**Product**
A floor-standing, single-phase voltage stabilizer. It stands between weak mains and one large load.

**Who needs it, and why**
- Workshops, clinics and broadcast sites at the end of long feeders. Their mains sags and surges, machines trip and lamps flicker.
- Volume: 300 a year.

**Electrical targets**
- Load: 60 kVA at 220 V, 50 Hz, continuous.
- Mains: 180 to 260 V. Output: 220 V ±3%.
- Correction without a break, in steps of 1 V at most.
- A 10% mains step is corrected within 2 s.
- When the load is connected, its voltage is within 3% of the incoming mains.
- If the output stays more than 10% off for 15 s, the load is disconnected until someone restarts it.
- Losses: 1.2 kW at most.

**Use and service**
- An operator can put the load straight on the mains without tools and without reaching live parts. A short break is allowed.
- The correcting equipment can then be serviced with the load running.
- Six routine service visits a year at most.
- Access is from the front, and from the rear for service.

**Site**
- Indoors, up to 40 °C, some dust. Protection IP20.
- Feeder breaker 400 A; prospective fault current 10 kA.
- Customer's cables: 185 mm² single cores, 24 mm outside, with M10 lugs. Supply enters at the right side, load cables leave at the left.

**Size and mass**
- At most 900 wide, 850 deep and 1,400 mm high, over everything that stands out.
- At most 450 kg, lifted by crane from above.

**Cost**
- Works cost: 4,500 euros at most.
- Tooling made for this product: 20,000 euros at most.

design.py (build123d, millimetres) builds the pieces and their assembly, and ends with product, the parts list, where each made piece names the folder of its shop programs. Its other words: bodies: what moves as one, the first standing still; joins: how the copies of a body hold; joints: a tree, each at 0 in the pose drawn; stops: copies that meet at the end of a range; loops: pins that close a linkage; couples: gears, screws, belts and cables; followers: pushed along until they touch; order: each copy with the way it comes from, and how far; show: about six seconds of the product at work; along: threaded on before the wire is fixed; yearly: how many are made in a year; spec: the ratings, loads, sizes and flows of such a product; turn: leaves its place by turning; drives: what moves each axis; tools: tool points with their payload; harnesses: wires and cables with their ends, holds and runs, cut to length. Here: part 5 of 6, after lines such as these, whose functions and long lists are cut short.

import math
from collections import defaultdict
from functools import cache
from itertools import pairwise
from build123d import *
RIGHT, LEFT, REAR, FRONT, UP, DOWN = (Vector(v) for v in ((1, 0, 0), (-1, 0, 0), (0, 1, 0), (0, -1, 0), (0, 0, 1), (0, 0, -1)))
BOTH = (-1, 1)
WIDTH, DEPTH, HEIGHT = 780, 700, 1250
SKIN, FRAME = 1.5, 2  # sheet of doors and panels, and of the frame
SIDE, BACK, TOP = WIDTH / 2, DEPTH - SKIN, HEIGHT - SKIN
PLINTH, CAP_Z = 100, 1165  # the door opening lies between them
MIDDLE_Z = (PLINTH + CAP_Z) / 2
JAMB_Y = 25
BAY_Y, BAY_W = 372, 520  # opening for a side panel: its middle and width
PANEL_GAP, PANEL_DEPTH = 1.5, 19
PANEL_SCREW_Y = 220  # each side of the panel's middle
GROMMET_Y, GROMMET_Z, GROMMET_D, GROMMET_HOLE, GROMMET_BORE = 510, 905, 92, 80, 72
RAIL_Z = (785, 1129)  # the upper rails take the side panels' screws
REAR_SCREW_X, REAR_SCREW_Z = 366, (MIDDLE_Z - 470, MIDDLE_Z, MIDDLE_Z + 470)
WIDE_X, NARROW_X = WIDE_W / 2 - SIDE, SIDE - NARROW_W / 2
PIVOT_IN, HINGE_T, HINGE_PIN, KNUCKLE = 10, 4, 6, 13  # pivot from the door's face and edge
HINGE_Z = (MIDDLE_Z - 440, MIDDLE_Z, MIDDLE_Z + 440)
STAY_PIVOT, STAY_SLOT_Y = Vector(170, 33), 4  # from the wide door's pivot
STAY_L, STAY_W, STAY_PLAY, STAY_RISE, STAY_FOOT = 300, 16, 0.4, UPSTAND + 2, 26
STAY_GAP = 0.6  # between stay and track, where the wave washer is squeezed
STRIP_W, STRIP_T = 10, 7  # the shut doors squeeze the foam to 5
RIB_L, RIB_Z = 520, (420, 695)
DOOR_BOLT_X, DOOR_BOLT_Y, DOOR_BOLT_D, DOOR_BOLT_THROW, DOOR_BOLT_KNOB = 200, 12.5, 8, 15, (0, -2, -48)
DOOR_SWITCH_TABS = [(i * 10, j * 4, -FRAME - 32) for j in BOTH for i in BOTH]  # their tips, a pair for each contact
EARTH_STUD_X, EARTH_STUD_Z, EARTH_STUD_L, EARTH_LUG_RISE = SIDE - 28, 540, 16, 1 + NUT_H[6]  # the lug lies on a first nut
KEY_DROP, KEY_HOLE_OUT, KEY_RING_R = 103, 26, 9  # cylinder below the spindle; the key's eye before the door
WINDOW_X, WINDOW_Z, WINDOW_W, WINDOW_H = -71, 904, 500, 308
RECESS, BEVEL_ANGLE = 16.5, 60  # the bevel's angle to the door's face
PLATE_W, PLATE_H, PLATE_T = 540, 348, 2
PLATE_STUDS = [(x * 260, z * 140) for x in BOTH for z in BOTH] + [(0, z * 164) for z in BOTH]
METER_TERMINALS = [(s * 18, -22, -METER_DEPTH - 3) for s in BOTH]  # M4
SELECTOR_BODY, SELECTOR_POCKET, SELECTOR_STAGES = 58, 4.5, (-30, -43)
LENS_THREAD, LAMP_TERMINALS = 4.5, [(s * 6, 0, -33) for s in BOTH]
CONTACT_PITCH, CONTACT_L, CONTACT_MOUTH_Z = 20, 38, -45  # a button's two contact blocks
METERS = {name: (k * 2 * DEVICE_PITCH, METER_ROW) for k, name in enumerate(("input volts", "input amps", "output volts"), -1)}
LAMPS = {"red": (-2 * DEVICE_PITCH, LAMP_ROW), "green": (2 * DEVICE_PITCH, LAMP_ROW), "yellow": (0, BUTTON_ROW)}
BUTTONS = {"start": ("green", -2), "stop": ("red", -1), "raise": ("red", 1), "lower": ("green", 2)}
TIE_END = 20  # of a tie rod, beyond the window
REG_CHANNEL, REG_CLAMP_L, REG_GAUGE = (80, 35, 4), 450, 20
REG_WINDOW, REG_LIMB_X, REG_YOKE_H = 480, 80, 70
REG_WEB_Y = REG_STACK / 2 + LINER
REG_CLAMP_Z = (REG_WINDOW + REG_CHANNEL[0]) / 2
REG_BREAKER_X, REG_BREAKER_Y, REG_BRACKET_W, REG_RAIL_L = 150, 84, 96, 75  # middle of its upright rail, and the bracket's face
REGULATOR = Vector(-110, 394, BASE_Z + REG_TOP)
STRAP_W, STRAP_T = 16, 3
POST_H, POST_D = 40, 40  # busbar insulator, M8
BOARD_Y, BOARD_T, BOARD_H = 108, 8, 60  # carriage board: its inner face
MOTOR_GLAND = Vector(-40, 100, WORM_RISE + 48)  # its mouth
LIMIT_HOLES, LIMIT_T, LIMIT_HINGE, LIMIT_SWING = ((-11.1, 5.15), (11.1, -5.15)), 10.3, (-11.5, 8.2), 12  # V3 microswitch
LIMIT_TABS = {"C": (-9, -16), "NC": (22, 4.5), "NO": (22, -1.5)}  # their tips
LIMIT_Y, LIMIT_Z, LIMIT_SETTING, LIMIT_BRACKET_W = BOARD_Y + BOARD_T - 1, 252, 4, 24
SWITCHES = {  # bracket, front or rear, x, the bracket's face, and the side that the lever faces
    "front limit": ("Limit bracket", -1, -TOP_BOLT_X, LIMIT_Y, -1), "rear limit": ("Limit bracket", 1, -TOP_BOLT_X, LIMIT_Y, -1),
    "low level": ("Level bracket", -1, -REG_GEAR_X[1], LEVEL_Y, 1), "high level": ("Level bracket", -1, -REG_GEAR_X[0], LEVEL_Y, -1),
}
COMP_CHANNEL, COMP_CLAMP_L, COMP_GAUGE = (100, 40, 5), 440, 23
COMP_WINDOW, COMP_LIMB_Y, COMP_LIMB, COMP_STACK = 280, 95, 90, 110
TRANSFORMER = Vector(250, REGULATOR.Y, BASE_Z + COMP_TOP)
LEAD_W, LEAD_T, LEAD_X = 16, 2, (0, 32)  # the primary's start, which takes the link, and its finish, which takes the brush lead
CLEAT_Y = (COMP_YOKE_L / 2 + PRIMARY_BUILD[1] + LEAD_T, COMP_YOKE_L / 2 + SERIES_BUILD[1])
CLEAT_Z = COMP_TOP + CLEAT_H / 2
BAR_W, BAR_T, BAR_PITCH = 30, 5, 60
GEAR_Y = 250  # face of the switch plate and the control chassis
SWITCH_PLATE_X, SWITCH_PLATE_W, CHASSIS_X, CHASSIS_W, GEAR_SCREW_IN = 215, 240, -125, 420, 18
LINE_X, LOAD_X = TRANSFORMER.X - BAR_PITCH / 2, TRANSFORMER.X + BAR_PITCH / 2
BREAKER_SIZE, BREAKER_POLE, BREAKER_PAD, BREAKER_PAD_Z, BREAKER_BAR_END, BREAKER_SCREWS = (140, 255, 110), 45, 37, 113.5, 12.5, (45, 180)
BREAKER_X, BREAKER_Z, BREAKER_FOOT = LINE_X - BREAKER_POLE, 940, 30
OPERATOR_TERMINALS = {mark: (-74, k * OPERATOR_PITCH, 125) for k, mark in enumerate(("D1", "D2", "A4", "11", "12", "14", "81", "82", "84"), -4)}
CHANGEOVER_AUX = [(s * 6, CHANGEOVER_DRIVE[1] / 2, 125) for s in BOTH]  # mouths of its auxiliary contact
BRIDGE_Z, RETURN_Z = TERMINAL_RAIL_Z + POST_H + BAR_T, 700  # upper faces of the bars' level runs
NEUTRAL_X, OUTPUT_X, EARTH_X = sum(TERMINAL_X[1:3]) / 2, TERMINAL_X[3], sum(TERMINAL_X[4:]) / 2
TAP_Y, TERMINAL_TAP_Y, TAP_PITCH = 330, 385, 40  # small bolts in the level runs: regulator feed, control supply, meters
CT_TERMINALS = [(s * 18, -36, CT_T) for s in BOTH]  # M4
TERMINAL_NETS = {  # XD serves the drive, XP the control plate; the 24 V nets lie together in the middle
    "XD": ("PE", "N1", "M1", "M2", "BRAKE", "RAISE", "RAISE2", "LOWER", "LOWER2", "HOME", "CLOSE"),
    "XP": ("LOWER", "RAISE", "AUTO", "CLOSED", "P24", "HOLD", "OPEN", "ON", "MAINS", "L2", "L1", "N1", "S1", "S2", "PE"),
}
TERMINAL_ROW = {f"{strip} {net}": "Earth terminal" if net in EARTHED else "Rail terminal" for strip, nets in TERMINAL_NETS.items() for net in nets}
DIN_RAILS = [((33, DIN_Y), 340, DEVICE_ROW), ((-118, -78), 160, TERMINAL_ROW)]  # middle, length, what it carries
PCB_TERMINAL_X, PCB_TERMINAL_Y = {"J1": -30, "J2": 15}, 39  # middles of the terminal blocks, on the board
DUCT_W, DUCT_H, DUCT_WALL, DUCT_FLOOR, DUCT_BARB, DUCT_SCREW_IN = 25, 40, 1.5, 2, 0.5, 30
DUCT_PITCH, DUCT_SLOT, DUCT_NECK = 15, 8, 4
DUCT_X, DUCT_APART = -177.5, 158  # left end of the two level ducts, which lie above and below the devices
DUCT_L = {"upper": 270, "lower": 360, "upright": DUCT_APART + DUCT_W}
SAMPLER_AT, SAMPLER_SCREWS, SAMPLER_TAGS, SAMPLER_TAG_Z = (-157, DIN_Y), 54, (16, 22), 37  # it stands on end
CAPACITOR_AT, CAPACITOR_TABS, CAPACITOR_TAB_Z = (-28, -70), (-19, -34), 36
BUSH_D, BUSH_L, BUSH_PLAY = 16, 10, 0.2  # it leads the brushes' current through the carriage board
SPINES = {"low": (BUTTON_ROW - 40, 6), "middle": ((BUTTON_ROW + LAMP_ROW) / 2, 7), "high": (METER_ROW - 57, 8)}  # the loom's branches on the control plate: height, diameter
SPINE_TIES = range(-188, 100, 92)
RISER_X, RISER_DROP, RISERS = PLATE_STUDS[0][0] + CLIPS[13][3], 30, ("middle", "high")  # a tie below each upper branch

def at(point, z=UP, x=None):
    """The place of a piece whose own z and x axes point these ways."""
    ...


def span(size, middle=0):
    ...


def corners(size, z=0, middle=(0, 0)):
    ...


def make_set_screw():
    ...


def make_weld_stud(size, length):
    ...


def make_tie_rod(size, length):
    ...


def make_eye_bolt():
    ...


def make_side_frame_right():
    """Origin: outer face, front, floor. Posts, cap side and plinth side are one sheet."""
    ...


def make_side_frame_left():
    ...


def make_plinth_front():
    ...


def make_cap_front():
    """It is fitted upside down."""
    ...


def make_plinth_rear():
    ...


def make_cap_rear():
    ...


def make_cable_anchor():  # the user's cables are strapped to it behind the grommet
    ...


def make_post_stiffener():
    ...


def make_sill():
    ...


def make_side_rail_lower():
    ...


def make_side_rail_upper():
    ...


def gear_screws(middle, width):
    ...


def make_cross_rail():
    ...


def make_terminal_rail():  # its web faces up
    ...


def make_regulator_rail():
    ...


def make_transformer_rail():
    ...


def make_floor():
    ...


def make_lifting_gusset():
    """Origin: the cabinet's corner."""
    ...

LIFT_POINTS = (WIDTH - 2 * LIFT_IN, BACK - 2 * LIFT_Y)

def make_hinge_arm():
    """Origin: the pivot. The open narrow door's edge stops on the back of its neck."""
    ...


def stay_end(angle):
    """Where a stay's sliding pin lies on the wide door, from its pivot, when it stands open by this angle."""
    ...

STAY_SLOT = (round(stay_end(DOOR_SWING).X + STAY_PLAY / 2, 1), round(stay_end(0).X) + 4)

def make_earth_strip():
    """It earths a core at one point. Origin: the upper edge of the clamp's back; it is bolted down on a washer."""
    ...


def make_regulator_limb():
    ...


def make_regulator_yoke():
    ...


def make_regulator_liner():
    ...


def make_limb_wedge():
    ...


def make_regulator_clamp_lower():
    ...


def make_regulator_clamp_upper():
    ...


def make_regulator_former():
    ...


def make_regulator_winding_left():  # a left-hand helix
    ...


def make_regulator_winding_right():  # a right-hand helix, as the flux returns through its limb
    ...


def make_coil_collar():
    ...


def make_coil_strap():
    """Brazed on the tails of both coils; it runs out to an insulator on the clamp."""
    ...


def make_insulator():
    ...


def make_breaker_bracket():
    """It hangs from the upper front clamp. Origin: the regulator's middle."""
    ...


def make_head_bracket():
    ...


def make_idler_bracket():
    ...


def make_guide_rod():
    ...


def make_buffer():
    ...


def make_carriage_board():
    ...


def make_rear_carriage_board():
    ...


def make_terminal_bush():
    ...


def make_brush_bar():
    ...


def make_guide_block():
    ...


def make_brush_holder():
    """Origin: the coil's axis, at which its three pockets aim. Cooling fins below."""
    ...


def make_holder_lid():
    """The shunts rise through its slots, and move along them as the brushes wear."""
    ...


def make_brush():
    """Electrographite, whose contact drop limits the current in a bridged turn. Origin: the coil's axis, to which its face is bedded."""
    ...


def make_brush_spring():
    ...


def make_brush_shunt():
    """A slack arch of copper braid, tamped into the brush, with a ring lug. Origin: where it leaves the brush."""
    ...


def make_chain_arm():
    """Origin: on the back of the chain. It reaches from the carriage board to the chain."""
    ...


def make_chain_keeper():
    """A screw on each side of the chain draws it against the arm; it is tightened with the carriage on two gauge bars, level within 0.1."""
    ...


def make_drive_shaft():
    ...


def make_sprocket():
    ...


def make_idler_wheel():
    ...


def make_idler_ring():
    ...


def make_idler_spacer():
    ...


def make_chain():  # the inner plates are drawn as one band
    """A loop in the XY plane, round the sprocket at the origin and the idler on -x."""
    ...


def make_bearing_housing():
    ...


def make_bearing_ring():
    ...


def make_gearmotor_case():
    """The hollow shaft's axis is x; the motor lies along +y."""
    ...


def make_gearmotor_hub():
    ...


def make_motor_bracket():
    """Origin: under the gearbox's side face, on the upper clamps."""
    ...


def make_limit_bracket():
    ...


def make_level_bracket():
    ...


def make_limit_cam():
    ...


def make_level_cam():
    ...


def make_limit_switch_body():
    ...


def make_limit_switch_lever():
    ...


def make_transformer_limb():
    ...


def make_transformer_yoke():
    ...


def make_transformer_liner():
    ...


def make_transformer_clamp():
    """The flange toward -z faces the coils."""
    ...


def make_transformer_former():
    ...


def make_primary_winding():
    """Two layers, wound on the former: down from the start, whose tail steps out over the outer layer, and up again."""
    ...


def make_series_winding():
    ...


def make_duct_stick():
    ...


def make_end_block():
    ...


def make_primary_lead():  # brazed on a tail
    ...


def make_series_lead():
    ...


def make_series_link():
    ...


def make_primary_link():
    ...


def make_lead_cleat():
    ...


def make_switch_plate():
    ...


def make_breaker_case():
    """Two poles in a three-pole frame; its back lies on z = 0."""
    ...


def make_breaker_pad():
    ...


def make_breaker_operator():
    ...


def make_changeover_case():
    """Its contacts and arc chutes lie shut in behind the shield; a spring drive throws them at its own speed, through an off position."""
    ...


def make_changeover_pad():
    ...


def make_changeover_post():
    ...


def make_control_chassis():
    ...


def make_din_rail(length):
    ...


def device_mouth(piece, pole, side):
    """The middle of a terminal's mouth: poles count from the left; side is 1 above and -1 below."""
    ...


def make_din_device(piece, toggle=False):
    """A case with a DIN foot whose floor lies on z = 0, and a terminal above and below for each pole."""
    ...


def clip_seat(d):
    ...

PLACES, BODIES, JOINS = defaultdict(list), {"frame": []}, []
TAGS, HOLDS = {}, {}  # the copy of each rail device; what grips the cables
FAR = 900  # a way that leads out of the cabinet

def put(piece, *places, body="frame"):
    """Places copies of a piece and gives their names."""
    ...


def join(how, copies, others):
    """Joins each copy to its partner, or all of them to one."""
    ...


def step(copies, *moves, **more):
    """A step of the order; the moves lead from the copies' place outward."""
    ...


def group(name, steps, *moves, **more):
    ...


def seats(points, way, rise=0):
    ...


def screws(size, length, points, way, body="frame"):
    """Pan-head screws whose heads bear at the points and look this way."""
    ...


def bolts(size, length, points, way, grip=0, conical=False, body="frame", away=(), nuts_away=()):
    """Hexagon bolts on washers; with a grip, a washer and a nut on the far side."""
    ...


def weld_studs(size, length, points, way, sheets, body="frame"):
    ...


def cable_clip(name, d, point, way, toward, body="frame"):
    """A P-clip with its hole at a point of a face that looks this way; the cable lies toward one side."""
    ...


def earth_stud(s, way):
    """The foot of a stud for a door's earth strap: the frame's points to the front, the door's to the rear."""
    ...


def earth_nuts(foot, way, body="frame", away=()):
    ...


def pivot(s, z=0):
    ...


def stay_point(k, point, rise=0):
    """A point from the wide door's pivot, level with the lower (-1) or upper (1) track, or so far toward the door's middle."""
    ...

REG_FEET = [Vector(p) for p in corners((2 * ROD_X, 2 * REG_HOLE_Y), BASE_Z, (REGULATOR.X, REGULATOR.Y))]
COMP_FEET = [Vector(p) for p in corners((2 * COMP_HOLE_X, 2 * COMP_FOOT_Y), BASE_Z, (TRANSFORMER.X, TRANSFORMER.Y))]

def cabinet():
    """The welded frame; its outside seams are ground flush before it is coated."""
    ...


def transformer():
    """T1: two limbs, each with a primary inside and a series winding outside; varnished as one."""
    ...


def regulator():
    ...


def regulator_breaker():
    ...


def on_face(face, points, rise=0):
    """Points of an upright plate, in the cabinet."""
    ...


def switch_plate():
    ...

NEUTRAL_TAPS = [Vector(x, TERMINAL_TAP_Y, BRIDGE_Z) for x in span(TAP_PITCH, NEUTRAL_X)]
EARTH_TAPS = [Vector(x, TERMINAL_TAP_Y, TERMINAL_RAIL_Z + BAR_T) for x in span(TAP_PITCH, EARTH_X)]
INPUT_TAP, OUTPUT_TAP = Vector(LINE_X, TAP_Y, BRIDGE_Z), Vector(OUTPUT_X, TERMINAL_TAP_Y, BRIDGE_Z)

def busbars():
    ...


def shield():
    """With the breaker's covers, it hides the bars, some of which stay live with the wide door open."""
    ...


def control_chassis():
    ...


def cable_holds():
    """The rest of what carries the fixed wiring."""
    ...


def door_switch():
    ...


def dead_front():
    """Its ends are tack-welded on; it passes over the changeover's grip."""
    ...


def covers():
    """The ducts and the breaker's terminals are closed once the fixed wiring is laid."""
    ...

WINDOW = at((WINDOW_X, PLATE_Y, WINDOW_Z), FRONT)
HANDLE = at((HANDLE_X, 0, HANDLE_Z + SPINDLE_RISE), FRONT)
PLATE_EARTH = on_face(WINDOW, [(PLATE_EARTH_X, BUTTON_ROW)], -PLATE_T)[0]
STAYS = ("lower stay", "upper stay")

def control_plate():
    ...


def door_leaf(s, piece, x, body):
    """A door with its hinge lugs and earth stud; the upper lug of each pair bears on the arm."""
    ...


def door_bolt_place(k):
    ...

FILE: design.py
def wide_door():
    body = "wide door"
    door, steps = door_leaf(-1, "Wide door", WIDE_X, body)
    tilt = math.radians(BEVEL_ANGLE)
    studs = on_face(WINDOW, PLATE_STUDS, RECESS - SKIN)
    for out, piece, reach in ((UP, "long", WINDOW_H), (DOWN, "long", WINDOW_H), (LEFT, "short", WINDOW_W), (RIGHT, "short", WINDOW_W)):
        place = at(Vector(WINDOW_X, SKIN, WINDOW_Z) + out * reach / 2, out * math.sin(tilt) + REAR * math.cos(tilt), REAR.cross(out))
        bevel = join("weld", put(f"Window bevel {piece}", place, body=body), door)
        steps += [step(bevel, REAR * 40)] + weld_studs(5, 25, [p for p in studs if (p - WINDOW.position).dot(out) > reach / 2], REAR, bevel, body)
    steps.append(step(join("weld", put("Rib", *[Pos(WIDE_X, SKIN, z) for z in RIB_Z], body=body), door), REAR * 40))
    steps.append(step(join("weld", put("Door bolt case", *map(door_bolt_place, BOTH), body=body), door), REAR * 40))
    for k, name in zip(BOTH, STAYS):
        track = put("Stay track", at(stay_point(k, (sum(STAY_SLOT) / 2, SKIN - PIVOT_IN)), DOWN * k, LEFT * k), body=body)
        stay = put("Door stay", at(stay_point(k, STAY_PIVOT, STAY_GAP), DOWN * k, stay_end(0) - STAY_PIVOT), body=name)
        pin = put("Stay pin", at(stay_point(k, stay_end(0), -FRAME), UP * k), body=name)
        brake = put("Wave washer M6", at(stay_point(k, stay_end(0)), DOWN * k), body=name)  # its friction on the track holds the door where it is left
        steps += [step(join("weld", track, door), REAR * 40), step(brake, REAR * 60), step(stay, REAR * 60), step(join("press", pin, stay), UP * k * 12, REAR * 60)]
    steps.append(step(put("Plate spacer", *seats(studs, REAR), body=body), REAR * 30))
    steps += group("control plate", control_plate(), REAR * 80)
    corner, *others = on_face(WINDOW, PLATE_STUDS, -PLATE_T)
    steps += cable_clip("door clip", 13, corner, REAR, RIGHT, body)
    steps.append(step(put("Nut M5", *seats([corner + REAR * clip_seat(13), *others], REAR), body=body), REAR * 16))
    return steps + earth_nuts(earth_stud(-1, REAR), REAR, body)


def narrow_door():
    body = "narrow door"
    _, steps = door_leaf(1, "Narrow door", NARROW_X, body)
    unit = put("Handle dish", HANDLE, body=body) + put("Handle spindle", HANDLE, body="spindle") + put("Handle lever", HANDLE, body="lever")
    steps.append(step(unit + put("Lock plug", HANDLE * Pos(0, -KEY_DROP), body="key"), FRONT * 40))
    steps += [step(put("Handle clamp", HANDLE, body=body), REAR * 40), step(put("Handle cam", HANDLE, body="spindle"), REAR * 40)]
    return steps + earth_nuts(earth_stud(1, REAR), REAR, body)


def keys():
    """One key is in the lock; the spare hangs from it on a ring."""
    eye = on_face(HANDLE, [(0, -KEY_DROP)], KEY_HOLE_OUT)[0]
    hang = DOWN * (KEY_RING_R + 1.4)
    key = put("Key", at(eye, RIGHT, REAR), body="key")
    loop = put("Key ring", at(eye + hang, FRONT), body="key")
    spare = put("Key", at(eye + hang * 2, RIGHT, DOWN), body="key")
    join("linked", key + spare, loop)
    return group("keys", [step(key + spare), step(loop, in_place="opened")], FRONT * 40)


def by_post(z):
    """The way from this height up the hollow of the right post, and out over the dead front."""
    return [UP * (CAP_Z + 30 - z), LEFT * 150, UP * 200]


def doors():
    steps = []
    for z, band in ((PLINTH + FRAME + STRIP_W / 2, "Plinth front-1"), (CAP_Z - FRAME - STRIP_W / 2, "Cap front-1")):
        steps.append(step(join("glue", put("Door strip", Pos(0, JAMB_Y - STRIP_T / 2, z)), [band]), FRONT * 50))
    for s, name, leaf in ((-1, "wide door", wide_door), (1, "narrow door", narrow_door)):
        steps += earth_nuts(earth_stud(s, FRONT), FRONT, away=[FRONT * 20, LEFT * s * 60, FRONT * 200])
        steps += group(name, leaf(), *[RIGHT * 16] * (s > 0), FRONT * 150)
        for z in HINGE_Z:
            pin = put("Hinge pin", Pos(pivot(s, z + 1.5 * HINGE_T + 0.5)))
            away = [REAR * 150, LEFT * 200] if s < 0 else [REAR * 50, RIGHT * 35, *by_post(z + 22)]
            steps.append(step(join("press", pin, [pin[0].replace("pin", "arm")]), UP * 22, LEFT * s * 45, *away))
    for n, k in enumerate(BOTH, 1):
        pin = put("Stay pin", at(stay_point(k, STAY_PIVOT, STAY_GAP + HINGE_T + STAY_PLAY), DOWN * k))
        steps.append(step(join("press", pin, [f"Stay bracket-{n}"]), DOWN * k * 40, REAR * 110, LEFT * 300))
    for k, body in zip(BOTH, ("lower bolt", "upper bolt")):
        place = door_bolt_place(k)
        steps.append(step(put("Door bolt", place, body=body), DOWN * k * 90, RIGHT * 8, REAR * 30, RIGHT * 160, REAR * 20, *by_post(place.position.Z - k * 110)))
        steps.append(step(put("Door bolt knob", place, body=body), REAR * 14, RIGHT * 100, REAR * 30, RIGHT * 68, *by_post(place.position.Z + k * DOOR_BOLT_KNOB[2])))
    points = [p for place in PLACES["Meter case"] for p in on_face(place, METER_TERMINALS)]
    caps = put("Terminal cap", *seats(points, REAR), body="wide door")  # once the loom is connected
    steps.append(step(join("snap", caps, [f"Meter case-{n}" for n in range(1, len(METERS) + 1)]), REAR * 52, LEFT * FAR))
    return steps + keys()


def panels():
    steps = []
    for s, piece in zip(BOTH, ("Side panel left", "Side panel right")):
        out = RIGHT * s
        panel = [step(put(piece, at((s * SIDE, BAY_Y, MIDDLE_Z), UP, REAR * s))), step(put("Grommet", at((s * SIDE, GROMMET_Y, GROMMET_Z), out)), out * 20)]
        steps += group(piece.lower(), panel, UP * 10, out * 100, turn={"at": [s * SIDE, BAY_Y, PLINTH + PANEL_GAP], "axis": REAR * s, "angle": 3})
        steps += screws(6, 12, [(s * SIDE, y, RAIL_Z[1]) for y in span(2 * PANEL_SCREW_Y, BAY_Y)], out)
    rear = put("Rear panel", Pos(0, BACK, MIDDLE_Z))
    ribs = join("weld", put("Rib", *[at((0, BACK, z), UP, LEFT) for z in span(400, MIDDLE_Z)]), rear)
    steps += group("rear panel", [step(rear), step(ribs, FRONT * 40)], REAR * 50)
    steps += screws(6, 12, [(s * REAR_SCREW_X, DEPTH, z) for s in BOTH for z in REAR_SCREW_Z], REAR)
    steps.append(step(put("Roof", Pos(0, BACK / 2, TOP)), UP * 50))
    return steps + [step(put("Bolt M12x25", *seats(corners(LIFT_POINTS, HEIGHT, (0, BACK / 2)), UP)), UP * 30)]


def machine():
    steps = cabinet()
    steps += group("transformer", transformer(), UP * 20, REAR * FAR)
    for out, feet in ((LEFT, COMP_FEET[:2]), (RIGHT, COMP_FEET[2:])):
        steps += bolts(10, 25, [p + UP * COMP_CHANNEL[2] for p in feet], UP, conical=True, away=[UP * 10, out * FAR])
    steps += group("regulator", regulator(), UP * 20, REAR * FAR)
    for out, feet in ((FRONT, REG_FEET[::2]), (REAR, REG_FEET[1::2])):
        steps += bolts(10, 25, [p + UP * REG_CHANNEL[2] for p in feet], UP, conical=True, away=[out * 80, UP * 60, out * 400])
    for name, plate, x, width in (("switch plate", switch_plate, SWITCH_PLATE_X, SWITCH_PLATE_W), ("control chassis", control_chassis, CHASSIS_X, CHASSIS_W)):
        steps += group(name, plate(), FRONT * 10, DOWN * 20, FRONT * 400)
        steps += screws(6, 12, [(at_x, GEAR_Y, z) for at_x in gear_screws(x, width) for z in RAIL_Z], FRONT)
    return steps + regulator_breaker() + busbars() + shield() + cable_holds() + door_switch() + covers() + dead_front() + doors() + panels()


ORDER = machine()


# ---------------------------------------------------------------- Wiring

POWER, REG_AMPS, BRUSH_AMPS, MOTOR_AMPS, CT_AMPS = "25 mm2 flex black", 68, 72, 0.3, 5
BRUSH_LOOP, DOOR_LOOP, EARTH_LOOP = 600, 460, 220  # free lengths of the cables that move
LIVE, NEUTRAL, SWITCHED, SIGNAL, SENSING, METERING = "1 mm2 red", "1 mm2 blue", "1 mm2 black", "0.75 mm2 violet", "0.75 mm2 white", "2.5 mm2 yellow"
FIXED = "Door switch nut-1"  # the fixed wiring is laid after it
FUSED = ("U1", "L2", "L1", "N1")  # poles of the control breaker
CONTACTOR_POLES = {("1", "2"): 1, ("3", "4"): 2, ("21", "22"): 4, ("A1", "A2"): 5}  # marks above and below: place from the left
DEVICE_POLES = {"KM1": CONTACTOR_POLES, "KM2": CONTACTOR_POLES, "KA": {("13", "14"): 1, ("23", "24"): 2, ("A1", "A2"): 3}, "HA": {("1", "2"): 1},
                "G": {("minus 1", "L"): 3, ("minus 2", "N"): 4}}
BOARD_PINS = ("HOLD", "GND", "OK", "ALARM", "CLOSED", "LOWER", "AUTO", "RAISE")  # of a board's terminal block J2
STRAP_Y = REG_WEB_Y + REG_CHANNEL[2] + POST_H + STRAP_T


def nearest(kind, point):
    """The copy of this kind of piece that stands nearest to a point."""
    return min(((place.position - point).length, f"{piece}-{n}") for piece in PLACES if piece.startswith(kind) for n, place in enumerate(PLACES[piece], 1))[1]


def lug(size, point, out, axis, stud="Bolt"):  # nut and washer are drawn down on the face, with no room for the lug's palm
    """A ring lug on the stud at this point of a face."""
    return {"on": nearest(f"{stud} M{size}", point), "by": f"ring M{size}", "at": Vector(point), "out": Vector(out).normalized(), "row": axis}


def terminal(copy, by, point, out, **more):
    """A wire's end at a point of a bought part, in that part's own coordinates."""
    piece, n = copy.rsplit("-", 1)
    return {"on": copy, "by": by, "at": (PLACES[piece][int(n) - 1] * Pos(point)).position, "out": out, **more}


def terminals(copy, by, points, out, **more):
    """Several ends, by name, that one run fans out to."""
    pins = {name: terminal(copy, by, point, out)["at"] for name, point in points.items()}
    return {"on": copy, "by": by, "at": sum(pins.values(), Vector()) / len(pins), "out": out, "pins": pins, **more}


def ferrule(tag, pole, side, up=UP):
    return terminal(TAGS[tag], "ferrule", device_mouth(TAGS[tag].rsplit("-", 1)[0], pole, side), up * side)


def held(name):
    return HOLDS[name]["at"]


def before(end, distance):
    return end["at"] + end["out"] * distance


def dressed(start, points, finish, **more):
    """A run that the fitter bends along these points."""
    return {"via": [start, 0, *map(Vector, points), finish], "dressed": True, **more}


def chain(net, size, amps, *pins):
    """Wires that loop from terminal to terminal."""
    return [[net, *[pin if "." in pin else f"{pin}.1" for pin in pair], size, amps] for pair in pairwise(pins)]


def harness(name, ends, runs, wires, after=FIXED, breakouts=None):
    stops = [stop for run in runs for stop in run["via"] if isinstance(stop, str)]
    holds = {stop: HOLDS[stop] for stop in stops if stop in HOLDS}
    return {"name": name, "after": after, "ends": ends, "holds": holds | (breakouts or {}), "runs": runs, "wires": wires}


def lead(name, net, start, via, finish, size=POWER, amps=REG_AMPS, after=FIXED):
    """One flexible cable between two ends, each a lug or a ferrule."""
    return harness(name, {"a": start, "b": finish}, [{"via": ["a", *via, "b"]}], chain(net, size, amps, "a", "b"), after)


def brush_lead(s, side, arch):
    """It hangs in a loop from the carriage to the cleat, and arches from there to T1's primary."""
    start = lug(8, REGULATOR + REAR * s * (BOARD_Y + BUSH_L), (1, 0, 0.5), REAR * s)
    finish = lug(6, TRANSFORMER + (-s * LEAD_X[1], s * (CLEAT_Y[0] - LEAD_T), CLEAT_Z), UP, FRONT * s)
    moving, fixed = held(f"{side} carriage"), held(f"{side} cleat")
    loop = [Vector(p.X, p.Y, z) for p, z in ((moving, 300), ((moving + fixed) / 2, 230), (fixed, 300))]
    via = [112, f"{side} carriage", BRUSH_LOOP, *loop, f"{side} cleat", arch, (fixed + finish["at"]) / 2 + UP * 70]
    return lead(f"{side.capitalize()} brush lead", f"{side.upper()} BRUSH", start, via, finish, amps=BRUSH_AMPS)


def regulator_leads():
    """T2 lies between the stabilized side, behind its own breaker QR, and the neutral, which QA's second pole switches."""
    straps = [lug(8, REGULATOR + (0, -k * STRAP_Y, k * REG_CLAMP_Z), RIGHT, FRONT * k) for k in BOTH]
    poles = [lug(10, (BREAKER_X - BREAKER_POLE, GEAR_Y - BREAKER_PAD, BREAKER_Z + k * BREAKER_PAD_Z), UP * k, FRONT) for k in BOTH]
    return [
        lead("Regulator feed", "U", lug(8, (LOAD_X, TAP_Y, RETURN_Z), (-1, -0.4, 0), UP), [200], ferrule("QR", 1, -1, LEFT)),
        lead("Regulator link", "U2", ferrule("QR", 1, 1, LEFT), [98], straps[1]),
        lead("Regulator neutral", "N2", straps[0], [135, "T2 foot", 205, held("T1 foot") + (0, 30, -55), "T1 foot", 382, "T1 head", 280, "lower rail", 93], poles[0]),
        harness("Neutral link", {"a": poles[1], "b": lug(8, NEUTRAL_TAPS[1], FRONT, UP)},
                [{"via": ["a", 125, "upper rail"]}, {"via": ["upper rail", 125, "b"], "cover": "sleeve"}], chain("N", POWER, REG_AMPS, "a", "b")),
    ]


def earth_strap(s, side, after):
    frame, door = (earth_stud(s, way) + way * EARTH_LUG_RISE for way in (FRONT, REAR))
    out = LEFT * s + DOWN * 2
    loop = [frame + out * 25, (frame + door) / 2 + out * 44, door + out * 25]
    return lead(f"{side} door earth", "PE", lug(6, frame, out, FRONT, "Weld stud"), [EARTH_LOOP, *loop], lug(6, door, out, REAR, "Weld stud"), "6 mm2 flex green-yellow", 0, after)


def supply_harness():
    """From the taps on the bars to the control breaker QF and the surge protector FV."""
    ends = {f"QF {net}": ferrule("QF", pole, 1) for pole, net in enumerate(FUSED, 1)} | {f"FV {net}": ferrule("FV", pole, 1) for pole, net in enumerate(("L", "PE", "N"), 1)}
    top, side = held("over chassis"), held("over plate")
    runs = [dressed("over chassis", [top + FRONT * 35, before(end, 50)], name) for name, end in ends.items()]
    ends["input"], ends["output"] = (lug(6, point + DOWN * BAR_T, LEFT, DOWN) for point in (INPUT_TAP, OUTPUT_TAP))
    ends["stabilized"] = lug(8, (LOAD_X, TAP_Y, RETURN_Z - BAR_T), (-1, 0.6, 0), DOWN)
    ends["neutral"] = lug(8, NEUTRAL_TAPS[0] + DOWN * BAR_T, FRONT, DOWN)
    ends["earth"] = lug(6, EARTH_TAPS[1], FRONT, UP)
    low, high, behind, bend = held("plate low"), held("plate high"), GEAR_Y + 50, before(ends["stabilized"], 70)
    unfused = [  # a sleeve is their second insulation
        dressed("stabilized", [bend + DOWN * 2, bend + UP * 45, (LINE_X, behind, RAIL_Z[0] + 25), low + DOWN * 15], "plate low"),
        dressed("plate low", [], "plate middle"), dressed("plate middle", [], "plate high"),
        dressed("plate high", [high + UP * 15, (LINE_X, behind, RAIL_Z[1] - 25), (LINE_X, behind, side.Z), side + RIGHT * 20], "over plate"),
        dressed("over plate", [side + RIGHT * 25, (LINE_X - 20, behind, side.Z), before(ends["input"], 45) + DOWN * 2.5], "input"),
        dressed("over plate", [side + LEFT * 20, (NEUTRAL_X, behind + 5, side.Z - 10), (top.X + 40, behind + 5, top.Z), top + REAR * 30], "over chassis"),
        dressed("over chassis", [top + REAR * 60, before(ends["output"], OUTPUT_X - top.X) + DOWN * 2.5], "output"),
    ]
    runs += [run | {"cover": "sleeve"} for run in unfused]
    runs += [dressed("over chassis", [top + REAR * 30, (top.X + 40, behind + 5, BRIDGE_Z - 8), before(ends["neutral"], 80) + DOWN * 3], "neutral"),
             dressed("over chassis", [top + REAR * 40, before(ends["earth"], 40) + UP * 2.5], "earth")]
    wires = [
        *chain("L", "6 mm2 flex red", 0, "input", "FV L"), *chain("N", "6 mm2 flex blue", 0, "neutral", "FV N"), *chain("PE", "6 mm2 flex green-yellow", 0, "earth", "FV PE"),
        *chain("L", "2.5 mm2 red", 6, "input", "QF L1"), *chain("N", "2.5 mm2 blue", 6, "neutral", "QF N1"),
        *chain("U", "2.5 mm2 red", 6, "stabilized", "QF U1"), *chain("OUT", "2.5 mm2 red", 6, "output", "QF L2"),
    ]
    return harness("Supply", ends, runs, wires)


def comb(name, drops, ties=()):
    """A level trunk through these ties, with a breakout at the first point of each drop; it ends in the last drop on the right."""
    *forks, last = sorted(drops, key=lambda end: drops[end][0].X)
    fork_of = {end: f"{name} at {drops[end][0].X:.0f}" for end in forks}
    breakouts = {fork_of[end]: {"at": drops[end][0], "along": RIGHT} for end in forks}
    stops = sorted([*breakouts, *ties], key=lambda stop: (HOLDS | breakouts)[stop]["at"].X)
    runs = [dressed(a, [], b) for a, b in pairwise(stops)] + [dressed(fork_of[end], drops[end][1:], end) for end in forks]
    return breakouts, runs + [dressed(stops[-1], drops[last], last)]


def through_slot(duct, mouth):
    """The way from the middle of a level duct through the slot that lies nearest to a mouth."""
    length = DUCT_L[duct]
    slots = on_face(PLACES[f"Duct {duct}"][0], [(x + DUCT_PITCH / 2, 0) for x in range(-length // 2, length // 2, DUCT_PITCH)], DUCT_H / 2)
    slot = min(slots, key=lambda p: abs(p.X - mouth.X))
    return [slot, slot + UP * math.copysign(DUCT_W / 2, mouth.Z - slot.Z)]


def chassis_ends():
    """The terminals that the upper duct serves, and those that the lower one serves."""
    upper, lower = {"G plus": ferrule("G", 1, 1)}, {tag: ferrule(tag, 1, 1) for tag in TERMINAL_ROW}
    for tag, poles in DEVICE_POLES.items():
        for (above, below), pole in poles.items():
            upper[f"{tag} {above}"], lower[f"{tag} {below}"] = ferrule(tag, pole, 1), ferrule(tag, pole, -1)
    lower |= {f"QF {net}": ferrule("QF", pole, -1) for pole, net in enumerate(FUSED, 1)}
    lower |= {f"SA {pole}": ferrule("SA", pole, -1) for pole in (1, 2, 3, 4)}
    for n, y in enumerate(span(SAMPLER_TAGS[1]), 1):
        upper[f"SA C{n}"] = ferrule("SA", n + 1, 1)
        for row, name, k in ((upper, f"TV S{n}", 1), (lower, f"TV P{n}", -1)):
            row[name] = terminal("Sampling coil-1", "solder", (k * SAMPLER_TAGS[0] / 2, y, SAMPLER_TAG_Z - 3), UP * k)
        lower[f"C {n}"] = terminal("Motor capacitor-1", "spade 4.8", (0, CAPACITOR_TABS[n - 1], CAPACITOR_TAB_Z), FRONT)
    return upper, lower


def boards(net):
    return [f"A{n} J2.{BOARD_PINS.index(net) + 1}" for n in (1, 2)]


def control_wires():
    wires = [
        # Mains: L1 is the input, U1 the stabilized side, L2 the output
        *chain("L1", LIVE, 1, "XP L1", "QF L1", "G L", "SQ1.3"),
        *chain("DRIVE", LIVE, 0.4, "SQ1.4", "KM2 3", "KM2 1", "KM1 3", "KM1 1"),  # the open wide door cuts off the motor and its brake
        *chain("BRAKE", SWITCHED, 0.1, "KM2 4", "KM1 4", "XD BRAKE"),
        *chain("U1", LIVE, 0.1, "QF U1", "TV P1"),
        *chain("L2", LIVE, 0.1, "QN.1", "QF L2", "XP L2"),
        *chain("MAINS", SWITCHED, 0.1, "QN.2", "XP MAINS"),
        *chain("N1", NEUTRAL, 1, "QF N1", "G N", "XP N1", "XD N1", "TV P2"),
        # 24 V, earthed at its minus: all of it passes the stop button's NC contact
        *chain("P24", SIGNAL, 2.5, "G plus", "XP P24"),
        *chain("HOLD", SIGNAL, 2.5, "XP HOLD", "SA C1"),
        *chain("GND", SIGNAL, 0.5, "G minus 1", "HA 2", "KA A2", "KM2 A2", "KM1 A2", "XP PE"),
        *chain("GND", SIGNAL, 2, "G minus 2", *boards("GND"), "QA.D2"),
        # QA's undervoltage release holds only while the board is content, QA has not tripped on overcurrent, QR is on and the wide door is shut
        *chain("OK", SIGNAL, 2, *boards("OK"), "QA.81"),
        *chain("CLEARED", SIGNAL, 2, "QA.82", "QR 13"),
        *chain("READY", SIGNAL, 2, "QR 14", "SQ1.1"),
        *chain("SAFE", SIGNAL, 2, "QA.D1", "SQ1.2", "QA.11"),
        *chain("ALARM", SIGNAL, 0.1, "HA 1", *boards("ALARM"), "QA.84"),
        # The start button and KA are fed by QA's NC contact: KA drops as QA closes, so one press gives one closing
        *chain("OPEN", SIGNAL, 0.3, "QA.12", "XP OPEN", "KA 13", "KA 23"),
        *chain("ON", SIGNAL, 0.1, "KA A1", "XP ON", "KA 14"),
        # KA runs the brushes level; the level switches then close QA, which hands them over to the board
        *chain("HOME", SIGNAL, 0.2, "KA 24", "XD HOME"),
        *chain("CLOSE", SIGNAL, 0.1, "XD CLOSE", "QA.A4"),
        *chain("CLOSED", SIGNAL, 0.2, "XP CLOSED", *boards("CLOSED"), "QA.14"),
        *chain("AUTO", SIGNAL, 0.2, "XP AUTO", *boards("AUTO")),
        *chain("AC1", SENSING, 0.1, "TV S1", "SA C2"), *chain("AC2", SENSING, 0.1, "TV S2", "A1 J1.2", "A2 J1.2"),
        *chain("PE", "2.5 mm2 green-yellow", 0, "earth", "XD PE"),
    ]
    for n, other, net in ((1, 2, "RAISE"), (2, 1, "LOWER")):  # each coil runs through a limit switch and the other contactor
        wires += chain(net, SIGNAL, 0.2, f"XD {net}", f"XP {net}", *boards(net))
        wires += chain(f"{net}2", SIGNAL, 0.2, f"XD {net}2", f"KM{other} 21") + chain(f"{net}3", SIGNAL, 0.2, f"KM{other} 22", f"KM{n} A1")
        wires += chain(f"M{n}", SWITCHED, MOTOR_AMPS, f"KM{n} 2", f"XD M{n}", f"C {n}")
    for n, supply in enumerate(boards("HOLD"), 1):
        wires += chain(f"S{n}", METERING, CT_AMPS, f"TA.S{n}", f"XP S{n}")
        wires += chain("HOLD", SIGNAL, 2, f"SA {n}", supply) + chain("AC1", SENSING, 0.1, f"SA {n + 2}", f"A{n} J1.1")
    return wires


def control_harness():
    """It lies in the ducts, with tails to the earth bar, the breakers QA and QR, the changeover QN, the current transformer TA and the door switch."""
    above, below = chassis_ends()
    ends, drops = above | below, {name: through_slot("lower", end["at"]) for name, end in below.items()}
    for n in (1, 2):
        bend = before(ends[f"C {n}"], 21 + 4 * n)
        drops[f"C {n}"] += [bend + UP * 15 * n, bend]
    for n, place in enumerate(PLACES["Control board"], 1):
        for ref, x in PCB_TERMINAL_X.items():
            ends[f"A{n} {ref}"] = {"board": f"Control board-{n}", "ref": ref, "out": UP}
            drops[f"A{n} {ref}"] = through_slot("lower", (place * Pos(x, PCB_TERMINAL_Y)).position)
    drops["breaker low"] = on_face(PLACES["Duct lower"][0], [(DUCT_L["lower"] / 2 + DUCT_PITCH, 0)], DUCT_H / 2) + [held("breaker low") + REAR * 25]
    lower, runs = comb("lower", drops)
    over = held("over duct")
    drops = {name: through_slot("upper", end["at"]) for name, end in above.items()} | {"over duct": through_slot("upper", over) + [over + FRONT * 37]}
    upper, upper_runs = comb("upper", drops)
    bends = on_face(PLACES["Duct upright"][0], [(x, 0) for x in span(DUCT_APART)], DUCT_H / 2)
    runs += upper_runs + [dressed(list(lower)[0], bends, list(upper)[0]) | {"in": "Duct upright-1"}]
    ends["QA"] = terminals("Breaker operator-1", "ferrule", OPERATOR_TERMINALS, REAR)
    ends["TA"] = terminals("Current transformer-1", "fork M4", {f"S{n}": Vector(p) + UP * 3 for n, p in enumerate(CT_TERMINALS, 1)}, FRONT, row=UP)
    ends["SQ1"] = terminals("Door switch body-1", "spade 6.3", dict(zip("1234", DOOR_SWITCH_TABS)), REAR)
    ends["QN"] = terminals("Changeover case-1", "ferrule", dict(zip("12", CHANGEOVER_AUX)), UP)
    ends["earth"] = lug(6, EARTH_TAPS[0], FRONT, UP)
    tie, bend, drop = held("breaker high"), before(ends["TA"], 47), before(ends["QN"], 50)  # both pairs stay in front of the breaker's arc vents
    runs += [{"via": ["breaker low", 60, "QA"]}, {"via": ["breaker low", 130, "breaker high"]}, {"via": ["breaker low", 130, "breaker foot"]},
             dressed("breaker high", [tie + UP * 25, before(ends["SQ1"], 50)], "SQ1", cover="sleeve"),
             dressed("breaker high", [tie + UP * 40, (tie.X, bend.Y, bend.Z), bend], "TA", cover="twisted"),
             dressed("breaker high", [tie + UP * 20, (tie.X, drop.Y, drop.Z), drop], "QN", cover="sleeve"),
             dressed("breaker foot", [held("breaker foot") + DOWN * 60, held("QR") + FRONT * 40], "QR", cover="sleeve"),
             dressed("over duct", [], "earth")]
    for side, name in zip(BOTH, ("QR 13", "QR 14")):
        end = ends[name] = ferrule("QR", 2, side, LEFT)
        runs.append(dressed("QR", [held("QR") + REAR * 16, before(end, 24) + UP * 22, before(end, 24)], name))
    return harness("Control", ends, runs, control_wires(), breakouts=upper | lower)


def gathered(strip, hold):
    """The lower ends of a strip of rail terminals, and their runs to the hold below it."""
    ends = {f"{strip} {net}": ferrule(f"{strip} {net}", 1, -1) for net in TERMINAL_NETS[strip]}
    return ends, [dressed(name, [before(end, 18), held(hold) + UP * 18], hold) for name, end in ends.items()]


def drive_harness():
    """To the gearmotor and its brake, the limit switches (the front one ends raising, the rear one lowering) and the level switches."""
    ends, runs = gathered("XD", "chassis")
    ends["M"] = terminal("Gearmotor case-1", "lead", MOTOR_GLAND, LEFT, row=UP, pitch=2.6)
    top, front, rear, past = held("chassis"), held("front clamp"), held("rear clamp"), held("past cam")
    fork = Vector(top.X, REGULATOR.Y - LIMIT_Y, front.Z)
    runs += [dressed("chassis", [(top.X, top.Y, fork.Z)], "fork", cover="spiral"),
             dressed("fork", [front - Vector(1, 1) * (front.X - fork.X)], "front clamp", cover="spiral"),
             dressed("front clamp", [front + Vector(15, 15), rear + FRONT * 30], "rear clamp", cover="spiral"),
             dressed("rear clamp", [rear + REAR * 30, before(ends["M"], 40)], "M", cover="sleeve"),
             dressed("fork", [past + LEFT * 25], "past cam")]
    for n, (name, (_, s, _, _, side)) in enumerate(SWITCHES.items(), 1):
        for tab in ("C", "NC", "NO") if "level" in name else ("C", "NC"):
            end = ends[f"{name} {tab}"] = terminal(f"Limit switch body-{n}", "spade 4.8", (*LIMIT_TABS[tab], LIMIT_T / 2), LEFT * side if tab == "C" else UP)
            bend = before(end, 36 if name == "high level" else 26)  # this one rises beyond the limit switch's bracket
            hold, way = ("rear clamp", [(rear.X, bend.Y, rear.Z)]) if s > 0 else ("past cam", [(bend.X, past.Y, past.Z)]) if side < 0 else ("fork", [])
            runs.append(dressed(hold, [*way, (bend.X, bend.Y, front.Z)] + [bend] * (tab == "C"), f"{name} {tab}"))
    wires = chain("PE", "1 mm2 green-yellow", 0, "XD PE", "M.1") + chain("N1", NEUTRAL, MOTOR_AMPS, "XD N1", "M.2") + chain("BRAKE", SWITCHED, 0.1, "XD BRAKE", "M.5")
    for n, net, limit, level in ((1, "RAISE", "front limit", "low level NC"), (2, "LOWER", "rear limit", "high level NO")):
        wires += chain(f"M{n}", SWITCHED, MOTOR_AMPS, f"XD M{n}", f"M.{n + 2}")
        wires += chain(net, SIGNAL, 0.2, level, f"XD {net}", f"{limit} C") + chain(f"{net}2", SIGNAL, 0.2, f"XD {net}2", f"{limit} NC")
    for net, start, finish in (("HOME", "XD HOME", "low level C"), ("RISEN", "low level NO", "high level C"), ("CLOSE", "high level NC", "XD CLOSE")):
        wires += chain(net, SIGNAL, 0.2, start, finish)
    return harness("Drive", ends, runs, wires, breakouts={"fork": {"at": fork, "along": REAR}})


def plate_ends():
    """The terminals behind the control plate, by the branch that serves them."""
    rows = {row: {} for row in SPINES}
    for pole, s in enumerate(BOTH, 1):
        for n, name in enumerate(METERS, 1):
            rows["high"][f"{name} {pole}"] = terminal(f"Meter case-{n}", "ring M4", METER_TERMINALS[pole - 1], DOWN, row=REAR)
        for n, colour in enumerate(LAMPS, 1):
            rows["middle"][f"{colour} {pole}"] = terminal(f"Lamp body-{n}", "fork M3", LAMP_TERMINALS[pole - 1], RIGHT * s, row=REAR)
    blocks = {name: f"Button contacts-{n}" for n, name in enumerate(BUTTONS, 1)}
    for name, s, marks in [*[(name, -1, ("13", "14")) for name in BUTTONS if name != "stop"], ("stop", 1, ("21", "22"))]:
        for row, k, mark in zip(("middle", "low"), (1, -1), marks):
            rows[row][f"{name} {mark}"] = terminal(blocks[name], "ferrule", (s * CONTACT_PITCH / 2, k * CONTACT_L / 2, CONTACT_MOUTH_Z), UP * k)
    for net, s, stage in (("CLOSED", -1, 0), ("AUTO", 1, 0), ("HOLD", -1, 1), ("MAN", 1, 1)):
        pocket = (s * (SELECTOR_BODY / 2 - SELECTOR_POCKET), -SELECTOR_BODY / 4, SELECTOR_STAGES[stage])
        rows["middle"][f"selector {net}"] = terminal("Selector body-1", "ferrule", pocket, RIGHT * s)
    return rows

def door_loom():
    """It hangs in a loop from the chassis to the wide door, and branches along the rows of the control plate."""
    ends, runs = gathered("XP", "chassis clip")
    fixed, moving = held("chassis clip"), held("door clip")
    loop = [fixed + DOWN * 100, (fixed + moving) / 2 + DOWN * 170, moving + DOWN * 80]
    runs += [{"via": ["chassis clip", DOOR_LOOP, *loop, "door clip"], "cover": "spiral"}, {"via": ["door clip", 80, "low 1"]}]
    runs += [dressed(a, [], b) for a, b in pairwise(["door clip", *[f"{row} riser" for row in RISERS]])]
    runs += [dressed(f"{row} riser", [held(f"{row} riser") + UP * RISER_DROP], f"{row} 1") for row in RISERS]
    breakouts = {}
    for row, served in plate_ends().items():
        _, y, z = held(f"{row} 1")
        drops = {}
        for name, end in served.items():  # from the branch toward the rear, then upright or sideways into the terminal
            drops[name] = [Vector(before(end, 20).X, y, z), Vector(end["at"].X, end["at"].Y, z) if end["out"].Z else before(end, 32)]
        if row == "low":
            served["plate"], drops["plate"] = lug(6, PLATE_EARTH + REAR * EARTH_LUG_RISE, DOWN, REAR, "Weld stud"), [Vector(PLATE_EARTH.X, y, z)]
        forks, spine = comb(row, drops, [f"{row} {n + 1}" for n in range(len(SPINE_TIES))])
        ends, breakouts, runs = ends | served, breakouts | forks, runs + spine
    wires = [
        *chain("L1", LIVE, 0.1, "XP L1", "input volts 1", "red 1"),
        *chain("N1", NEUTRAL, 0.1, "XP N1", "output volts 2", "input volts 2", "red 2", "yellow 2", "green 2"),
        *chain("L2", LIVE, 0.1, "XP L2", "output volts 1", "green 1"), *chain("MAINS", SWITCHED, 0.1, "XP MAINS", "yellow 1"),
        *chain("HOLD", SIGNAL, 2.5, "XP HOLD", "stop 22", "selector HOLD"),
        *chain("MAN", SIGNAL, 0.2, "selector MAN", "raise 13", "lower 13"), *chain("PE", "2.5 mm2 green-yellow", 0, "XP PE", "plate"),
        *chain("S1", METERING, CT_AMPS, "XP S1", "input amps 1"), *chain("S2", METERING, CT_AMPS, "XP S2", "input amps 2"),
    ]
    for net, amps, end in (("P24", 2.5, "stop 21"), ("OPEN", 0.1, "start 13"), ("ON", 0.1, "start 14"), ("CLOSED", 0.2, "selector CLOSED"),
                           ("AUTO", 0.2, "selector AUTO"), ("RAISE", 0.2, "raise 14"), ("LOWER", 0.2, "lower 14")):
        wires += chain(net, SIGNAL, amps, f"XP {net}", end)
    return harness("Door loom", ends, runs, wires, "Hinge pin-3", breakouts)


HARNESSES = [
    brush_lead(-1, "front", 230), brush_lead(1, "rear", 170), *regulator_leads(), supply_harness(), control_harness(), drive_harness(), door_loom(),
    earth_strap(-1, "Wide", "Hinge pin-3"), earth_strap(1, "Narrow", "Hinge pin-6"),
]

if __name__ == "__main__":
    assembly = Compound(children=[
        *[place * make_side_frame_left() for place in PLACES["Side frame left"]],  # Side frame left
        *[place * make_post_stiffener() for place in PLACES["Post stiffener"]],  # Post stiffener
        *[place * make_sill() for place in PLACES["Sill"]],  # Sill
        *[place * make_weld_stud(5, 8) for place in PLACES["Weld pin"]],  # Weld pin
        *[place * make_side_rail_lower() for place in PLACES["Side rail lower"]],  # Side rail lower
        *[place * make_side_rail_upper() for place in PLACES["Side rail upper"]],  # Side rail upper
        *[place * make_cable_anchor() for place in PLACES["Cable anchor"]],  # Cable anchor
        *[place * make_hinge_arm() for place in PLACES["Hinge arm"]],  # Hinge arm
        *[place * make_plinth_front() for place in PLACES["Plinth front"]],  # Plinth front
        *[place * make_cap_front() for place in PLACES["Cap front"]],  # Cap front
        *[place * make_side_frame_right() for place in PLACES["Side frame right"]],  # Side frame right
        *[place * make_floor() for place in PLACES["Floor"]],  # Floor
        *[place * make_regulator_rail() for place in PLACES["Regulator rail"]],  # Regulator rail
        *[place * make_transformer_rail() for place in PLACES["Transformer rail"]],  # Transformer rail
        *[place * make_plinth_rear() for place in PLACES["Plinth rear"]],  # Plinth rear
        *[place * make_cap_rear() for place in PLACES["Cap rear"]],  # Cap rear
        *[place * make_cross_rail() for place in PLACES["Cross rail"]],  # Cross rail
        *[place * make_terminal_rail() for place in PLACES["Terminal rail"]],  # Terminal rail
        *[place * make_lifting_gusset() for place in PLACES["Lifting gusset"]],  # Lifting gusset
        *[place * make_series_winding() for place in PLACES["Series winding"]],  # Series winding
        *[place * make_series_link() for place in PLACES["Series link"]],  # Series link
        *[place * make_series_lead() for place in PLACES["Series lead"]],  # Series lead
        *[place * make_primary_winding() for place in PLACES["Primary winding"]],  # Primary winding
        *[place * make_primary_lead() for place in PLACES["Primary lead"]],  # Primary lead
        *[place * make_duct_stick() for place in PLACES["Duct stick"]],  # Duct stick
        *[place * make_transformer_former() for place in PLACES["Transformer former"]],  # Transformer former
        *[place * make_end_block() for place in PLACES["End block"]],  # End block
        *[place * make_transformer_yoke() for place in PLACES["Transformer yoke"]],  # Transformer yoke
        *[place * make_transformer_liner() for place in PLACES["Transformer liner"]],  # Transformer liner
        *[place * make_transformer_clamp() for place in PLACES["Transformer clamp"]],  # Transformer clamp
        *[place * make_earth_strip() for place in PLACES["Earth strip"]],  # Earth strip
        *[place * make_transformer_limb() for place in PLACES["Transformer limb"]],  # Transformer limb
        *[place * make_tie_rod(10, COMP_WINDOW + 2 * TIE_END) for place in PLACES["Transformer tie rod"]],  # Transformer tie rod
        *[place * make_lead_cleat() for place in PLACES["Lead cleat"]],  # Lead cleat
        *[place * make_primary_link() for place in PLACES["Primary link"]],  # Primary link
        *[place * make_eye_bolt() for place in PLACES["Eye bolt"]],  # Eye bolt
        *[place * make_regulator_winding_left() for place in PLACES["Regulator winding left"]],  # Regulator winding left
        *[place * make_regulator_winding_right() for place in PLACES["Regulator winding right"]],  # Regulator winding right
        *[place * make_coil_strap() for place in PLACES["Coil strap"]],  # Coil strap
        *[place * make_regulator_former() for place in PLACES["Regulator former"]],  # Regulator former
        *[place * make_coil_collar() for place in PLACES["Coil collar"]],  # Coil collar
        *[place * make_regulator_yoke() for place in PLACES["Regulator yoke"]],  # Regulator yoke
        *[place * make_regulator_liner() for place in PLACES["Regulator liner"]],  # Regulator liner
        *[place * make_regulator_clamp_lower() for place in PLACES["Regulator clamp lower"]],  # Regulator clamp lower
        *[place * make_insulator() for place in PLACES["Insulator"]],  # Insulator
        *[place * make_regulator_limb() for place in PLACES["Regulator limb"]],  # Regulator limb
        *[place * make_limb_wedge() for place in PLACES["Limb wedge"]],  # Limb wedge
        *[place * make_tie_rod(10, REG_WINDOW + 2 * TIE_END) for place in PLACES["Regulator tie rod"]],  # Regulator tie rod
        *[place * make_regulator_clamp_upper() for place in PLACES["Regulator clamp upper"]],  # Regulator clamp upper
        *[place * make_idler_bracket() for place in PLACES["Idler bracket"]],  # Idler bracket
        *[place * make_idler_spacer() for place in PLACES["Idler spacer"]],  # Idler spacer
        *[place * make_idler_ring() for place in PLACES["Idler ring"]],  # Idler ring
        *[place * make_idler_wheel() for place in PLACES["Idler wheel"]],  # Idler wheel
        *[place * make_drive_shaft() for place in PLACES["Drive shaft"]],  # Drive shaft
        *[place * make_gearmotor_case() for place in PLACES["Gearmotor case"]],  # Gearmotor case
        *[place * make_gearmotor_hub() for place in PLACES["Gearmotor hub"]],  # Gearmotor hub
        *[place * make_motor_bracket() for place in PLACES["Motor bracket"]],  # Motor bracket
        *[place * make_sprocket() for place in PLACES["Sprocket"]],  # Sprocket
        *[place * make_set_screw() for place in PLACES["Set screw"]],  # Set screw
        *[place * make_head_bracket() for place in PLACES["Head bracket"]],  # Head bracket
        *[place * make_bearing_housing() for place in PLACES["Bearing housing"]],  # Bearing housing
        *[place * make_bearing_ring() for place in PLACES["Bearing ring"]],  # Bearing ring
        *[place * make_chain() for place in PLACES["Chain"]],  # Chain
        *[place * make_carriage_board() for place in PLACES["Carriage board"]],  # Carriage board
        *[place * make_rear_carriage_board() for place in PLACES["Rear carriage board"]],  # Rear carriage board
        *[place * make_brush_bar() for place in PLACES["Brush bar"]],  # Brush bar
        *[place * make_terminal_bush() for place in PLACES["Terminal bush"]],  # Terminal bush
        *[place * make_brush_holder() for place in PLACES["Brush holder"]],  # Brush holder
        *[place * make_brush() for place in PLACES["Brush"]],  # Brush
        *[place * make_brush_spring() for place in PLACES["Brush spring"]],  # Brush spring
        *[place * make_brush_shunt() for place in PLACES["Brush shunt"]],  # Brush shunt
        *[place * make_holder_lid() for place in PLACES["Holder lid"]],  # Holder lid
        *[place * make_chain_arm() for place in PLACES["Chain arm"]],  # Chain arm
        *[place * make_guide_block() for place in PLACES["Guide block"]],  # Guide block
        *[place * make_guide_rod() for place in PLACES["Guide rod"]],  # Guide rod
        *[place * make_buffer() for place in PLACES["Buffer"]],  # Buffer
        *[place * make_chain_keeper() for place in PLACES["Chain keeper"]],  # Chain keeper
        *[place * make_limit_bracket() for place in PLACES["Limit bracket"]],  # Limit bracket
        *[place * make_limit_cam() for place in PLACES["Limit cam"]],  # Limit cam
        *[place * make_level_bracket() for place in PLACES["Level bracket"]],  # Level bracket
        *[place * make_level_cam() for place in PLACES["Level cam"]],  # Level cam
        *[place * make_limit_switch_body() for place in PLACES["Limit switch body"]],  # Limit switch body
        *[place * make_limit_switch_lever() for place in PLACES["Limit switch lever"]],  # Limit switch lever
        *[place * make_breaker_bracket() for place in PLACES["Breaker bracket"]],  # Breaker bracket
        *[place * make_din_rail(REG_RAIL_L) for place in PLACES["DIN rail 75"]],  # DIN rail 75
        *[place * make_din_device("Regulator breaker", toggle=True) for place in PLACES["Regulator breaker"]],  # Regulator breaker
        *[place * make_switch_plate() for place in PLACES["Switch plate"]],  # Switch plate
        *[place * make_breaker_pad() for place in PLACES["Breaker pad"]],  # Breaker pad
        *[place * make_breaker_case() for place in PLACES["Breaker case"]],  # Breaker case
        *[place * make_breaker_operator() for place in PLACES["Breaker operator"]],  # Breaker operator
        *[place * make_changeover_case() for place in PLACES["Changeover case"]],  # Changeover case
        *[place * make_changeover_pad() for place in PLACES["Changeover pad"]],  # Changeover pad
        *[place * make_changeover_post() for place in PLACES["Changeover post"]],  # Changeover post
        *[place * make_control_chassis() for place in PLACES["Control chassis"]],  # Control chassis
        *[place * make_din_rail(DIN_RAILS[0][1]) for place in PLACES["DIN rail 340"]],  # DIN rail 340
        *[place * make_din_rail(DIN_RAILS[1][1]) for place in PLACES["DIN rail 160"]],  # DIN rail 160
        *[place * make_din_device("End stop") for place in PLACES["End stop"]],  # End stop
        *[place * make_din_device("Rail terminal") for place in PLACES["Rail terminal"]],  # Rail terminal
        *[place * make_din_device("Earth terminal") for place in PLACES["Earth terminal"]],  # Earth terminal
        *[place * make_din_device("Motor contactor") for place in PLACES["Motor contactor"]],  # Motor contactor
        *[place * make_din_device("Run relay") for place in PLACES["Run relay"]],  # Run relay
        *[place * make_din_device("Power supply") for place in PLACES["Power supply"]],  # Power supply
        *[place * make_din_device("Buzzer") for place in PLACES["Buzzer"]],  # Buzzer
